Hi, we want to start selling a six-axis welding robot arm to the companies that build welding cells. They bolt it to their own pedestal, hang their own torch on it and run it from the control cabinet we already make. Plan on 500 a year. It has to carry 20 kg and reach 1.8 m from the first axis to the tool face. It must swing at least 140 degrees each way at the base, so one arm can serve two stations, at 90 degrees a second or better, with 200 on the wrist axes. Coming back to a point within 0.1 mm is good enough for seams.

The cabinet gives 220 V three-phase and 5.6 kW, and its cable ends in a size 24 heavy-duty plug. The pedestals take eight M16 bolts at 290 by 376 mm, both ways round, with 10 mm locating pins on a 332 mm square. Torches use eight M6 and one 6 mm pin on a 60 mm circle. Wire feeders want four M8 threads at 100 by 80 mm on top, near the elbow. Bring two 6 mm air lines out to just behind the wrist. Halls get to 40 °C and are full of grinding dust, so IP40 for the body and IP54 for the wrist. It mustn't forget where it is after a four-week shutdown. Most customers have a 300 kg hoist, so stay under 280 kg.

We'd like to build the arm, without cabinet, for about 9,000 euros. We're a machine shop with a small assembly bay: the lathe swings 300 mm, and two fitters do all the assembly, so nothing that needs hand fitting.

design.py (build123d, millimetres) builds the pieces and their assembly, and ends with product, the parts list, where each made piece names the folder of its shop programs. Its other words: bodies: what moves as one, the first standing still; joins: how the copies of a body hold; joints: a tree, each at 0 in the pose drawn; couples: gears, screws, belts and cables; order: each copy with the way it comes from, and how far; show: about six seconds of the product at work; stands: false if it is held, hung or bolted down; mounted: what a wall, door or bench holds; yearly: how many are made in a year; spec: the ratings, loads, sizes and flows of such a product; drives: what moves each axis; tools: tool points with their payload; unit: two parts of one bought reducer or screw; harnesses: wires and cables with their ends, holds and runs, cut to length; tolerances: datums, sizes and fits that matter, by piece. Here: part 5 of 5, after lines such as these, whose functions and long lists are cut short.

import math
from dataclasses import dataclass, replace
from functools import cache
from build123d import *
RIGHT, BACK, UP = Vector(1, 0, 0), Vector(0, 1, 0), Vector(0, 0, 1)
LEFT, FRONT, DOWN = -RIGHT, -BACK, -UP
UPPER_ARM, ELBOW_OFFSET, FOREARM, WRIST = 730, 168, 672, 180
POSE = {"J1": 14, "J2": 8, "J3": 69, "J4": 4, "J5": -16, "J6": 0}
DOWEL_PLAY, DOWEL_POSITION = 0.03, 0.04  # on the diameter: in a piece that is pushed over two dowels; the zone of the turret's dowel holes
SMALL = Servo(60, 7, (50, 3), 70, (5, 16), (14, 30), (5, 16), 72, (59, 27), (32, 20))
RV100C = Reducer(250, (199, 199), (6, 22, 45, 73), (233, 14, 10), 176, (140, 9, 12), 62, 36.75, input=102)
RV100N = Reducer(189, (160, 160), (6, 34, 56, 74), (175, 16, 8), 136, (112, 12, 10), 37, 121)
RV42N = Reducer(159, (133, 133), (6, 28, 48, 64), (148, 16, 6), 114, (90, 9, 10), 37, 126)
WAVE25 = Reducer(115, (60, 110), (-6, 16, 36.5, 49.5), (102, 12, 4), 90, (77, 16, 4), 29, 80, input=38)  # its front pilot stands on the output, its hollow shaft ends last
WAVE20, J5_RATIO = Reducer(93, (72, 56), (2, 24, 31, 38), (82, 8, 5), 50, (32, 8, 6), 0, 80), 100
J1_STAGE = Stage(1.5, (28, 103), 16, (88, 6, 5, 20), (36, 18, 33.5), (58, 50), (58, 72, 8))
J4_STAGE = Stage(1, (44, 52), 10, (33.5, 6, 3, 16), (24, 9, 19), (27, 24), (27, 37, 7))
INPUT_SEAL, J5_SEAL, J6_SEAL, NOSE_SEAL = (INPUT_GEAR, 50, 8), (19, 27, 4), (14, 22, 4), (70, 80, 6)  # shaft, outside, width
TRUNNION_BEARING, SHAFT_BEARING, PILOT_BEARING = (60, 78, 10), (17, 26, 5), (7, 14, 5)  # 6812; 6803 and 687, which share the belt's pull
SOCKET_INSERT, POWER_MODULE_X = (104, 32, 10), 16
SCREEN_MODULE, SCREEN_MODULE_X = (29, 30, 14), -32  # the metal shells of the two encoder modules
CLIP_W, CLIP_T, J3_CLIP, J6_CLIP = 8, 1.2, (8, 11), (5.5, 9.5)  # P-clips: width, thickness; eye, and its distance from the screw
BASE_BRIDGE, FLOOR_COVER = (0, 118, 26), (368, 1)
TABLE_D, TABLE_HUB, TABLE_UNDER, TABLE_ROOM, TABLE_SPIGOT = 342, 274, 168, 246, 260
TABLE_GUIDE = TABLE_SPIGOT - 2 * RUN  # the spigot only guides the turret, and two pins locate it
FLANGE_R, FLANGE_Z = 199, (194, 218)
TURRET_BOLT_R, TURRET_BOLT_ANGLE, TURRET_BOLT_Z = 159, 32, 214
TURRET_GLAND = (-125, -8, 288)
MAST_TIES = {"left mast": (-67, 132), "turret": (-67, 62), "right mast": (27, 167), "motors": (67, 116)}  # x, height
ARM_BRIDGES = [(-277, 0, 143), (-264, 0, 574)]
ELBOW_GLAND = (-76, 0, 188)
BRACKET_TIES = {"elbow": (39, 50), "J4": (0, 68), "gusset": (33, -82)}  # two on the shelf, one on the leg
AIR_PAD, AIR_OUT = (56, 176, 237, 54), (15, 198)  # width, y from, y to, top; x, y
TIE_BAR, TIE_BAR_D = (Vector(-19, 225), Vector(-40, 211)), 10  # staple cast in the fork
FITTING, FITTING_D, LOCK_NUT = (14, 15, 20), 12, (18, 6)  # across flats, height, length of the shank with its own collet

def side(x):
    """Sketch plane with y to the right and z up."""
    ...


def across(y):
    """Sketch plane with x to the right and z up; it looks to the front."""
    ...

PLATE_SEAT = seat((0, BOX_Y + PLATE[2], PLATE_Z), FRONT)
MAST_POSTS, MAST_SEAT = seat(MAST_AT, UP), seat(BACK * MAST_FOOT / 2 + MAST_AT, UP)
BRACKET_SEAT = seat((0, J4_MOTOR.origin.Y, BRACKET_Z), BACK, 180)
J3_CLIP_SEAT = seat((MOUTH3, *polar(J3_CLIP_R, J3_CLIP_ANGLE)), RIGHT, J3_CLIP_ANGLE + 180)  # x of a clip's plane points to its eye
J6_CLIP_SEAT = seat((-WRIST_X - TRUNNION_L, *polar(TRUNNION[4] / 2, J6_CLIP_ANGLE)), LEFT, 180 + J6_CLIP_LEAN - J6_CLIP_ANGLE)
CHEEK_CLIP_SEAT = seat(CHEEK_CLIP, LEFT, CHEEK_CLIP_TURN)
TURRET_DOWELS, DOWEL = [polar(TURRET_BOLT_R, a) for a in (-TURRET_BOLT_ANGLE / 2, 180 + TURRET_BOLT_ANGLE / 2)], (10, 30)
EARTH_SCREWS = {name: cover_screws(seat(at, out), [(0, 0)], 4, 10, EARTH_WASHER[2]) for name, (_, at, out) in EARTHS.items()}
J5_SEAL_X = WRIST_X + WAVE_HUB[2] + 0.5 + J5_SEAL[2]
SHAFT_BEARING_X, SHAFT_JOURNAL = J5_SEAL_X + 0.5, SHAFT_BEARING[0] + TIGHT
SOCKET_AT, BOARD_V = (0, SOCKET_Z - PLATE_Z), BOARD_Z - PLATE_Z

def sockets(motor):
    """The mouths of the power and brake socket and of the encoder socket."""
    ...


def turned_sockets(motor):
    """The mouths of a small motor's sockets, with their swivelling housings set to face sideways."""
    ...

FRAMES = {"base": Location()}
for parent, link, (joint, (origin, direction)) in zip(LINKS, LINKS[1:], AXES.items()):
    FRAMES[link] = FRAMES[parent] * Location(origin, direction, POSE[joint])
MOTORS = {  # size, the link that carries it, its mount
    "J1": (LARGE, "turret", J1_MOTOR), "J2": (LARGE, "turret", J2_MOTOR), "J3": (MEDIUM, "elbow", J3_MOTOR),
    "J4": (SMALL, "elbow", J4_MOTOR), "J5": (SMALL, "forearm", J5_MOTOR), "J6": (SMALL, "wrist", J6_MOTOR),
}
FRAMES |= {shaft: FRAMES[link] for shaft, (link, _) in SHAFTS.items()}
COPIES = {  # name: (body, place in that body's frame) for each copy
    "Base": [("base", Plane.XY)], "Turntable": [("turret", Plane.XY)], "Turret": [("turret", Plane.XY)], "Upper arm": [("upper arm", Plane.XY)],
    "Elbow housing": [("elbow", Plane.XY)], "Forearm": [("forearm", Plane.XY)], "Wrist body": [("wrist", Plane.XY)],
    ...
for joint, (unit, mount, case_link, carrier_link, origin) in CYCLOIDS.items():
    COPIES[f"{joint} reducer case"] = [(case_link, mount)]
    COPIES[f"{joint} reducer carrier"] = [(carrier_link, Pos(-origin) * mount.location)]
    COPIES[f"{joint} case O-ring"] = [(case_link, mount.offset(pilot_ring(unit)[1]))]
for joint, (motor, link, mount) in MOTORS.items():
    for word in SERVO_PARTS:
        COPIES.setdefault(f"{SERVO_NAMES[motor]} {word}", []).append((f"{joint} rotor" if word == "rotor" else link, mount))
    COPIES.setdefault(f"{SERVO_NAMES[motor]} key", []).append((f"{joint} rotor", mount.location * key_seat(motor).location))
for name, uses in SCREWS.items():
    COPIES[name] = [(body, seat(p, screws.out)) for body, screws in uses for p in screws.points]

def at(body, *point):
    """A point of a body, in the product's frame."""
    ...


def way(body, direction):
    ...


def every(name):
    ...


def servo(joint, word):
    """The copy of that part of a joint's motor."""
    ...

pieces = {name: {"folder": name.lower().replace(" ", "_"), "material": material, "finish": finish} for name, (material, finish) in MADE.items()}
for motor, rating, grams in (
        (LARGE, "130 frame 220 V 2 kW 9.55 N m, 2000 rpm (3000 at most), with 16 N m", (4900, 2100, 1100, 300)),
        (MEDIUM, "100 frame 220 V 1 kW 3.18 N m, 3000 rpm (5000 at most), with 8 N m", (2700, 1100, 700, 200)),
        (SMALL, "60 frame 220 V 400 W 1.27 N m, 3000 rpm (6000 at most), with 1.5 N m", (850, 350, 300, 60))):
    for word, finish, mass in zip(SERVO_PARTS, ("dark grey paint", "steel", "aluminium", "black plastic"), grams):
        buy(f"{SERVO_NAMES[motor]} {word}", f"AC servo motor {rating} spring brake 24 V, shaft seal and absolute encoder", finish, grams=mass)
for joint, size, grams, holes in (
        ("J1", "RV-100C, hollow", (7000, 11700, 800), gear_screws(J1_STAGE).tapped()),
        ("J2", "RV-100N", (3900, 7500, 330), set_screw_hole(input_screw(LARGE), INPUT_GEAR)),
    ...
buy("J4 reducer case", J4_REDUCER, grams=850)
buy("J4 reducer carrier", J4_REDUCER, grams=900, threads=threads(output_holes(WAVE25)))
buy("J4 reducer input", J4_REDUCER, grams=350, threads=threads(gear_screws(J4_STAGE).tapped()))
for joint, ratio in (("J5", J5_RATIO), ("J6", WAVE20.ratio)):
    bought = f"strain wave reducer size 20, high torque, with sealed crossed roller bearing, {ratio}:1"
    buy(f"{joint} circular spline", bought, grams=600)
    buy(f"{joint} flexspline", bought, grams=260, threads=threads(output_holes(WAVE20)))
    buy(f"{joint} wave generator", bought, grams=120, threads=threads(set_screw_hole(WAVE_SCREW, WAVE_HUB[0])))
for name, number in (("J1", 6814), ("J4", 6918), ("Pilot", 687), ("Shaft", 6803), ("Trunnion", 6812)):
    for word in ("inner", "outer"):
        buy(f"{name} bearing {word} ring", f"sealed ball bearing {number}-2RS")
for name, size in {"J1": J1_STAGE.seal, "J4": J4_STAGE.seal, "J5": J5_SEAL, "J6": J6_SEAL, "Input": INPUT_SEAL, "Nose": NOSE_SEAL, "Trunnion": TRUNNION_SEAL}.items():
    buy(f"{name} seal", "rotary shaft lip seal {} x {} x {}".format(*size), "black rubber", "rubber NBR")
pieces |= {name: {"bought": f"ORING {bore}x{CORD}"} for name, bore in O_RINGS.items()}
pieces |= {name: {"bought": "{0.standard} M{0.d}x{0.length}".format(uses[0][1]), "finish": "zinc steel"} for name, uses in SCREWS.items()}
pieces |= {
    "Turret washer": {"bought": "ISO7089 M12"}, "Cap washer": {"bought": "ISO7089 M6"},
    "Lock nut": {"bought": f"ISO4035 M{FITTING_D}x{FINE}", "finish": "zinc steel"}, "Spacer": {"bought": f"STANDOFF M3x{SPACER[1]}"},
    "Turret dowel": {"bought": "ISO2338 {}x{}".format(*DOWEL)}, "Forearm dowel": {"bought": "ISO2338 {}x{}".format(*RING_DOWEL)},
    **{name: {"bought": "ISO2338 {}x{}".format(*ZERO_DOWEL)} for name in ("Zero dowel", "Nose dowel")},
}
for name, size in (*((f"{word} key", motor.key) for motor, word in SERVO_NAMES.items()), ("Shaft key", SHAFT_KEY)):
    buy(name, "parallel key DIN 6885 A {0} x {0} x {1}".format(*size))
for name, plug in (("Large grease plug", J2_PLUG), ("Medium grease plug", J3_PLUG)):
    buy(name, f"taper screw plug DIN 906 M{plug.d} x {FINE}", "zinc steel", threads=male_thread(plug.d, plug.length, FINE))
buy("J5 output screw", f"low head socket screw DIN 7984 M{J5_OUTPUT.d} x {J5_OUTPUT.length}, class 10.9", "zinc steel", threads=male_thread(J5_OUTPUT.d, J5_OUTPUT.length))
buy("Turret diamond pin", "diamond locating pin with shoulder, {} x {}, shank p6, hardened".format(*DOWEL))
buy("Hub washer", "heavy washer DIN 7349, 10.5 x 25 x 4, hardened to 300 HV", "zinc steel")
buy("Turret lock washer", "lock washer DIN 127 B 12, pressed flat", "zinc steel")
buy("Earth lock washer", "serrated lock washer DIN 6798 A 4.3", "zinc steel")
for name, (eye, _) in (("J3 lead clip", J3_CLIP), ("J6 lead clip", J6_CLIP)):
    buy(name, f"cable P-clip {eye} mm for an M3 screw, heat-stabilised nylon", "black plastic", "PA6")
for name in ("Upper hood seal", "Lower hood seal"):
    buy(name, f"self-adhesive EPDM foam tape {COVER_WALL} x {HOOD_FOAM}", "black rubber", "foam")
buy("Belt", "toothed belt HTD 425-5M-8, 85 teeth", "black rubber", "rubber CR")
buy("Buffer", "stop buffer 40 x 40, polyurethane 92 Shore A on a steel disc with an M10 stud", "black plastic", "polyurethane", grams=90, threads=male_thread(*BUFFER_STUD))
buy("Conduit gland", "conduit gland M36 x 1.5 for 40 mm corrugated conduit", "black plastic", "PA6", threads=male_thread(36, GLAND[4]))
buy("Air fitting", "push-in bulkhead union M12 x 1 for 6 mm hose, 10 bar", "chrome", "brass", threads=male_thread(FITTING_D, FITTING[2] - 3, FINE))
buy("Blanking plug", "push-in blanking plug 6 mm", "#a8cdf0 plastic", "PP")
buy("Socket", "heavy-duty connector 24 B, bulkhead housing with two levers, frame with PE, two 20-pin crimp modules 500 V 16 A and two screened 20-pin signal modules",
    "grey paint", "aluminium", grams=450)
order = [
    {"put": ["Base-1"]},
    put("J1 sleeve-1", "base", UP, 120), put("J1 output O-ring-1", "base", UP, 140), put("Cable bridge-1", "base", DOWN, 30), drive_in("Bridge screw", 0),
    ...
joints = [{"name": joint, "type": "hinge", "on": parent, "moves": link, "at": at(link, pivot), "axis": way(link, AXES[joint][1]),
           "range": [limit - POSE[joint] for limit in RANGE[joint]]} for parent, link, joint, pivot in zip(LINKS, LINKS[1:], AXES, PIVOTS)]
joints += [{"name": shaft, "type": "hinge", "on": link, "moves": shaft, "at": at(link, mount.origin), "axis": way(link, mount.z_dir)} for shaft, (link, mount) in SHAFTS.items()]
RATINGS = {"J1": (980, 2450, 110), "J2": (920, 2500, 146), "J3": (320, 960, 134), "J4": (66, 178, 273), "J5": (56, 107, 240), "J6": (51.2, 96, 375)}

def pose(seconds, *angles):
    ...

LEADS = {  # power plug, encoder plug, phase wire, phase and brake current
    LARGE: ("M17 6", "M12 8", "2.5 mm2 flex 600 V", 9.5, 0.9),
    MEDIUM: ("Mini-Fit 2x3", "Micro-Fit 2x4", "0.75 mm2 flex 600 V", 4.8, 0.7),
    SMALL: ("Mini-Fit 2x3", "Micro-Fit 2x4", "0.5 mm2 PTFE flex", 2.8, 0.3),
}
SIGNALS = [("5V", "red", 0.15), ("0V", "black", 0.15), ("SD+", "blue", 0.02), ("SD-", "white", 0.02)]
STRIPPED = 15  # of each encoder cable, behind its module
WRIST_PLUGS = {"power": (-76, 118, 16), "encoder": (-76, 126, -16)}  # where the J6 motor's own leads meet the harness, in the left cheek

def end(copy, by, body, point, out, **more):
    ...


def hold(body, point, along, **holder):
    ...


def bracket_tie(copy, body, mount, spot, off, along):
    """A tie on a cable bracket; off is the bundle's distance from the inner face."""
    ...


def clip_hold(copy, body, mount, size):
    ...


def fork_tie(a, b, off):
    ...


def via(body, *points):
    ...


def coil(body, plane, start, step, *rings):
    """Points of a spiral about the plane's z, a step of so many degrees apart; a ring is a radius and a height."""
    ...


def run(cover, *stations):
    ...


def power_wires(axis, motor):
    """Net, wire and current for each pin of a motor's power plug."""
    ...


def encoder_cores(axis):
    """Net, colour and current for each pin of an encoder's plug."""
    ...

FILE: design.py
def socket_end(x, depth, **more):
    return end("Connector plate-1", "heavy-duty 40", "base", PLATE_SEAT.from_local_coords((x, SOCKET_AT[1], depth)), FRONT, drawn="Socket-1", **more)


ends = {
    "socket": socket_end(POWER_MODULE_X, SOCKET_INSERT[2], amps=16, keyed="power modules"),
    "signals": socket_end(SCREEN_MODULE_X, SCREEN_MODULE[2], keyed="screened modules"),
    "battery": {"board": "Battery board-1", "ref": "J1"},
    "jackets": hold("base", PLATE_SEAT.from_local_coords((SCREEN_MODULE_X, SOCKET_AT[1], SCREEN_MODULE[2] + STRIPPED)), FRONT, by="strip"),
    "base earth": end("Earth screw-1", "ring M4", "base", EARTH_SCREWS["base"].points[0], DOWN, row=way("base", BACK)),
    "screen earth": end("Earth screw-2", "ring M4", "base", EARTH_SCREWS["screen"].points[0], DOWN, row=way("base", BACK)),
    "fork earth": end("Earth screw-3", "ring M4", "forearm", EARTH_SCREWS["fork"].points[0], BACK, row=way("forearm", LEFT)),
}
wires = [["PE", "socket.37", "base earth.1", "2.5 mm2 flex green-yellow"], ["PE", "socket.38", "fork earth.1", "1.5 mm2 PTFE flex green-yellow"],
         ["SCREEN", "signals.40", "screen earth.1", "1.5 mm2 flex green"]]
leads, wrist_ends = [], {}
for k, (joint, (motor, link, mount)) in enumerate(MOTORS.items()):
    for word, part, by, mouth in zip(WRIST_PLUGS, ("brake", "encoder"), LEADS[motor], turned_sockets(motor) if joint == "J4" else sockets(motor)):
        mouth, name = Plane(mount.location * mouth.location), f"{joint} {word}"
        if joint == "J6":
            pair = {"by": by, "body": "forearm", "at": at("forearm", *WRIST_PLUGS[word]), "row": way("forearm", RIGHT), "fitted_in_place": True}
            ends[name] = {**pair, "out": way("forearm", BACK), "mates": f"Wrist.{word} plug", "keyed": "label J6"}
            wrist_ends[f"{word} plug"] = {**pair, "out": way("forearm", FRONT), "mates": f"Arm.{name}"}
            wrist_ends[word] = end(servo(joint, part), "lead", link, mouth.origin, mouth.z_dir, row=way(link, mouth.x_dir), pitch=1.5)
        else:
            ends[name] = end(servo(joint, part), by, link, mouth.origin, mouth.z_dir, row=way(link, mouth.x_dir), fitted_in_place=True, keyed=f"label {joint}")
            ends[name] |= {"after": "Belt-1"} if joint == "J5" else {}
    cores = list(enumerate(encoder_cores(k + 1), 1))
    wires += [[net, f"socket.{6 * k + pin}", f"{joint} power.{pin}", *wire] for pin, (net, *wire) in enumerate(power_wires(k + 1, motor), 1)]
    pins = [f"signals.{(len(SIGNALS) + 1) * k + pin}" for pin in range(1, len(SIGNALS) + 2)]
    sources = [*pins[:-1], f"battery.{2 * k + 1}", f"battery.{2 * k + 2}", pins[-1]]
    wires += [[net, source, f"jackets.{len(cores) * k + pin}", f"AWG26 PTFE flex {colour}", amps] for source, (pin, (net, colour, amps)) in zip(sources, cores)]
    leads.append({"kind": "3x2x0.14 screened robot cable", "d": 4, "from": "jackets", "to": f"{joint} encoder",
                  "cores": [[net, str(len(cores) * k + pin), str(pin), *core] for pin, (net, *core) in cores]})
for k, (copy, (body, place)) in enumerate(zip(every("Air fitting"), COPIES["Air fitting"])):
    ends[f"air {k + 1}"] = end(copy, "fitting", body, place.offset(-FITTING[2]).origin, -place.z_dir)
leads += [{"kind": "PU hose 6x4", "d": 6, "from": f"air {k}", "to": f"air {k + 2}"} for k in (1, 2)]

ON_MAST, ON_BRACKET = ("Cable mast-1", "turret", MAST_SEAT), ("Elbow cable bracket-1", "elbow", BRACKET_SEAT)
arm_harness = {
    "name": "Arm", "after": "Blanking plug-1", "ends": ends, "wires": wires, "cables": leads,
    "holds": {
        "floor": hold("base", Vector(BASE_BRIDGE) + UP * 12, FRONT, tie="Cable bridge-1"),
        "left mast": bracket_tie(*ON_MAST, MAST_TIES["left mast"], -12.5, DOWN),
        "right mast": bracket_tie(*ON_MAST, MAST_TIES["right mast"], -11, UP),
        "turret": bracket_tie(*ON_MAST, MAST_TIES["turret"], -12.5, DOWN),
        "motors": bracket_tie(*ON_MAST, MAST_TIES["motors"], 8.5, DOWN),
        "lower gland": hold("turret", Vector(TURRET_GLAND) + LEFT * 16, LEFT, by="Conduit gland-1"),
        "arm foot": hold("upper arm", Vector(ARM_BRIDGES[0]) + RIGHT * 20, UP, tie="Cable bridge-2"),
        "arm head": hold("upper arm", Vector(ARM_BRIDGES[1]) + RIGHT * 20, UP, tie="Cable bridge-3"),
        "upper gland": hold("elbow", Vector(ELBOW_GLAND) + LEFT * 16, RIGHT, by="Conduit gland-2"),
        "elbow": bracket_tie(*ON_BRACKET, BRACKET_TIES["elbow"], -12.5, BACK),
        "J4": bracket_tie(*ON_BRACKET, BRACKET_TIES["J4"], 7.5, FRONT),
        "gusset": bracket_tie(*ON_BRACKET, BRACKET_TIES["gusset"], 4.5, DOWN),
        "J3": clip_hold("J3 lead clip-1", "elbow", J3_CLIP_SEAT, J3_CLIP),
        "fork": fork_tie(*TIE_BAR, -10.5),
    },
    "runs": [
        ["socket", 170, *via("base", (34, 205, 44), (34, 165, 42)), "floor"], run("twisted", "signals", STRIPPED, "jackets"), ["jackets", 150, *via("base", (-50, 185, 42), (-45, 155, 40)), "floor"],
        ["air 1", 182, *via("base", (56, 205, 72), (46, 180, 50)), "floor"], ["air 2", 182, *via("base", (-58, 205, 72), (-50, 180, 50)), "floor"],
        ["battery", 125, *via("base", (-8, 222, 108), (-26, 234, 72)), "jackets"], ["screen earth", 102, *via("base", (-50, 204, 56)), "signals"],
        ["base earth", 106, *via("base", (32, 204, 62)), "socket"],
        ["floor", 885, *via("base", (-45, 62, 42), (-104, 0, 50), (-84, -76, 48), (-18, -52, 30), (-4, 4, 90), (8, 12, 230)),
         *via("turret", (28, 12, 360), (10, 0, 440), (-35, -15, 460)), "left mast"],
        ["floor", 760, *via("base", (45, 62, 42), (110, 0, 50), (88, -84, 48), (20, -55, 30), (11, -8, 90), (11, -8, 230)), *via("turret", (26, -18, 360)), "right mast"],
        run("braid", "right mast", 158, *via("turret", (36, -27, 478), (66, -38, 470)), "motors"),
        run("sleeve", "motors", 150, *via("turret", (62, -52, 356), (30, -76, 350)), "J1 power"),
        run("sleeve", "motors", 205, *via("turret", (64, -58, 356), (30, -88, 365), (2, -55, 390)), "J1 encoder"),
        run("sleeve", "motors", 190, *via("turret", (66, -52, 325), (68, -92, 288)), "J2 power"),
        run("sleeve", "motors", 205, *via("turret", (72, -56, 325), (90, -100, 296)), "J2 encoder"),
        run("braid", "left mast", 71, "turret"),
        run("braid", "turret", 115, *via("turret", (-80, -12, 298)), "lower gland"),
        run("conduit 30", "lower gland", 455, *via("turret", (-235, -20, 280), (-279, -60, 313), (-274, -140, 390)), *via("upper arm", (-264, 0, 50)), "arm foot"),
        run("conduit 30", "arm foot", 445, *via("upper arm", (-262, 0, 350)), "arm head"),
        run("conduit 30", "arm head", 500, *via("upper arm", (-250, 0, 640), (-291, 50, 707), (-310, 110, 759), (-249, 160, 812)), "upper gland"),
        run("braid", "upper gland", 80, "elbow"),
        run("sleeve", "elbow", 215, *via("elbow", (-44, 88, 175), (-42, 66, 142), (-35, 10, 130)), "gusset"),
        run("sleeve", "gusset", 200, *via("elbow", (-15, 12, 64), (50, 52, 44), (88, 56, 44)), "J3"),
        run("sleeve", "J3", 150, *via("elbow", (118, 0, 68), (130, 25, 35), (118, 34, 4)), "J3 power"),
        run("sleeve", "J3", 150, *via("elbow", (116, -5, 68), (130, -30, 35), (118, -34, 4)), "J3 encoder"),
        run("sleeve", "elbow", 175, *via("elbow", (-32, 85, 205), (15, 92, 212), (28, 82, 185)), "J4 power"),
        run("sleeve", "elbow", 135, *via("elbow", (-52, 85, 200), (-42, 100, 185)), "J4 encoder"),
        run("braid", "elbow", 140, *via("elbow", (-46, 90, 192), (-2, 100, 170)), "J4"),
        ["J4", 545, *via("elbow", (0, -20, ELBOW_OFFSET), (0, -175, ELBOW_OFFSET)), *via("forearm", (8, 260, 0)), "fork"],
        *(["J4", 615, *via("elbow", (7 * s, -20, ELBOW_OFFSET), (7 * s, -125, ELBOW_OFFSET)),
           *coil("forearm", across(0), 90 - 90 * s, 90, *((22, 60 * k - 500) for k in range(5))), *via("forearm", (AIR_OUT[0] * s, 215, -2)), outlet]
          for s, outlet in ((1, "air 3"), (-1, "air 4"))),
        ["fork", 150, *via("forearm", (-52, 194, 4), (-76, 168, 16), (-70, 135, 30)), "fork earth"],
        run("sleeve", "fork", 104, *via("forearm", (-52, 196, 8), (-72, 186, 20)), "J5 power"),
        run("sleeve", "fork", 135, *via("forearm", (-54, 197, -7), (-80, 186, -26)), "J5 encoder"),
        run("sleeve", "fork", 105, *via("forearm", (-53, 190, 3), (-70, 165, 7)), "J6 power"),
        run("sleeve", "fork", 102, *via("forearm", (-53, 191, -3), (-71, 165, -8)), "J6 encoder"),
    ],
}
wrist_harness = {
    "name": "Wrist", "after": "@J6 drive", "ends": wrist_ends,
    "holds": {"trunnion": clip_hold("J6 lead clip-1", "wrist", J6_CLIP_SEAT, J6_CLIP), "cheek": clip_hold("J6 lead clip-2", "forearm", CHEEK_CLIP_SEAT, J6_CLIP)},
    "wires": [[net, f"power plug.{pin}", f"power.{pin}", *wire] for pin, (net, *wire) in enumerate(power_wires(6, SMALL), 1)],
    "cables": [{"kind": "3x2x0.08 screened robot cable", "d": 3.5, "from": "encoder plug", "to": "encoder",
                "cores": [[net, str(pin), str(pin), *core] for pin, (net, *core) in enumerate(encoder_cores(6), 1)]}],
    "runs": [
        run("sleeve", "power plug", 70, "cheek"), ["encoder plug", 67, "cheek"],
        run("sleeve", "trunnion", 400, *coil("forearm", side(0), 170, 60, *((21 + 2 * k, -82) for k in range(9))), "cheek"),
        run("sleeve", "power", 105, *via("wrist", (-14, 14, 20), (-42, 12, 6), (-66, 10, 9)), "trunnion"),
        ["encoder", 115, *via("wrist", (-10, 12, -18), (-38, 15, -4), (-64, 13, 8)), "trunnion"],
    ],
}

CASTINGS = {"turret": "Turret-1", "upper arm": "Upper arm-1", "elbow": "Elbow housing-1"}
product = {
    "name": "Six-axis industrial robot arm, 20 kg, 1.8 m",
    "yearly": 500,
    "pieces": pieces,
    "bodies": {body: [copy for name in COPIES for copy, (on, _) in zip(every(name), COPIES[name]) if on == body] for body in FRAMES},
    "joins": [
        *([a, b, "press"] for a, b in (
            ("J1 sleeve-1", "Base-1"), ("J4 sleeve-1", "J4 ring-1"),
            ("J1 bearing inner ring-1", "J1 centre gear-1"), ("Shaft bearing inner ring-1", "J5 shaft-1"), ("Pilot bearing inner ring-1", "J5 shaft-1"),
            ("J4 bearing outer ring-1", "Elbow housing-1"), ("Trunnion seal-1", "Forearm-1"),
            ("Trunnion bearing outer ring-1", "Forearm-1"), ("J5 seal-1", "J5 bearing cap-1"), ("J6 seal-1", "J6 motor plate-1"),
            ("J1 seal-1", "Turret-1"), ("Input seal-1", "Turret-1"), ("Input seal-2", "Elbow housing-1"), ("J4 seal-1", "J4 motor plate-1"), ("Nose seal-1", "Nose-1"))),
        ["Turret dowel-1", "Turntable-1", "press"], ["Turret diamond pin-1", "Turntable-1", "press"], ["Forearm dowel-1", "J4 ring-1", "press"],
        *([dowel, CASTINGS[link], "press"] for dowel, (link, _) in zip(every("Zero dowel"), COPIES["Zero dowel"])), ["Nose dowel-1", "Wrist body-1", "press"],
        *([spacer, "Connector plate-1", "press"] for spacer in every("Spacer")),
        ["Blanking plug-1", "Air fitting-4", "press"],  # gripped by the fitting's collet
        ["Shaft bearing outer ring-1", "J5 bearing cap-1", "glue"],  # retaining compound, against the wave generator's thrust
        ["J4 bearing inner ring-1", "J4 ring-1", "glue"],  # medium retaining compound: it sets where the reducer puts the hub, without play or thrust
        ["Rating plate-1", "Elbow housing-1", "glue"], ["Lifting plate-1", "Turret-1", "glue"], ["Upper hood seal-1", "Hood-1", "glue"], ["Lower hood seal-1", "Hood-1", "glue"],
    ],
    # The dowel holes are reamed in the set-up that cuts the joint face and its register.
    "tolerances": {
        name: {"datums": [[0, TURRET_BOLT_R, FLANGE_Z[0]], [register / 2, 0, FLANGE_Z[0] + 2]],
               "features": [{"at": [*p, FLANGE_Z[0] + way * DOWEL[1] / 4], "size": "H7", "position": DOWEL_POSITION} for p in TURRET_DOWELS]}
        for name, register, way in (("Turret", TABLE_SPIGOT, 1), ("Turntable", TABLE_GUIDE, -1))
    } | {"J5 shaft": {"features": [  # the 6803's journal holds the wave generator's thrust; the lip seal runs beside it
        {"at": [SHAFT_JOURNAL / 2, 0, SHAFT_BEARING_X + SHAFT_BEARING[2] / 2], "size": "js5", "ra": 0.4},
        {"at": [J5_SEAL[0] / 2, 0, J5_SEAL_X - J5_SEAL[2] / 2], "size": "h8", "ra": 0.4}]}},
    "joints": joints,
    "couples": [
        {"follows": "J1 gear", "drive": "J1", "ratio": -RV100C.ratio, "between": ["J1 reducer input-1", "J1 reducer carrier-1"], "unit": True},
        {"follows": "J1 rotor", "drive": "J1 gear", "ratio": J1_STAGE.teeth[1] / J1_STAGE.teeth[0], "between": ["J1 pinion-1", "J1 centre gear-1"]},
        {"follows": "J2 rotor", "drive": "J2", "ratio": RV100N.ratio, "between": ["J2 reducer input-1", "J2 reducer carrier-1"], "unit": True},
        {"follows": "J3 rotor", "drive": "J3", "ratio": -RV42N.ratio, "between": ["J3 reducer input-1", "J3 reducer carrier-1"], "unit": True},
        {"follows": "J4 gear", "drive": "J4", "ratio": WAVE25.ratio + 1, "between": ["J4 reducer input-1", "J4 reducer carrier-1"], "unit": True},
        {"follows": "J4 rotor", "drive": "J4 gear", "ratio": J4_STAGE.teeth[1] / J4_STAGE.teeth[0], "between": ["J4 pinion-1", "J4 centre gear-1"]},
        {"follows": "J5 input", "drive": "J5", "ratio": J5_RATIO, "between": ["J5 wave generator-1", "J5 flexspline-1"], "unit": True},
        {"follows": "J5 rotor", "drive": "J5 input", "between": ["Pulley-2", "Pulley-1"], "belt": "Belt-1"},
        {"follows": "J6 rotor", "drive": "J6", "ratio": -WAVE20.ratio, "between": ["J6 wave generator-1", "J6 flexspline-1"], "unit": True},
    ],
    "drives": [{"joint": joint, "by": [servo(joint, "stator"), servo(joint, "rotor")], "rated": rated, "peak": peak, "speed": speed, "brake": True}
               for joint, (rated, peak, speed) in RATINGS.items()],
    "tools": [{"on": "Tool flange-1", "at": at("flange", FRONT * WRIST), "payload_kg": 20}],
    "harnesses": [arm_harness, wrist_harness],
    "order": order,
    "show": [
        pose(1.6, -30, -20, 5, 0, -75, -60),
        pose(0.6, -30, -32, 8, 0, -66, -60),
        {**pose(0.9, 0, -20, -8, 0, -62, -30), "steady": True},
        {**pose(0.9, 30, -32, 8, 0, -66, 0), "steady": True},
        pose(1.4, 130, -5, 10, 90, 50, 180),
        pose(1.6, *POSE.values()),
    ],
    "stands": False,
    "mounted": ["Base-1"],
    "spec": {"grams": 230000, "volts": 220, "watts": 5600, "ip": 40, "mates": [["Tool flange-1", "PCD 60"]],
             "loads": [{"on": "Tool flange-1", "newtons": 200, "way": list(DOWN), "at": at("flange", FRONT * WRIST)}]},
}
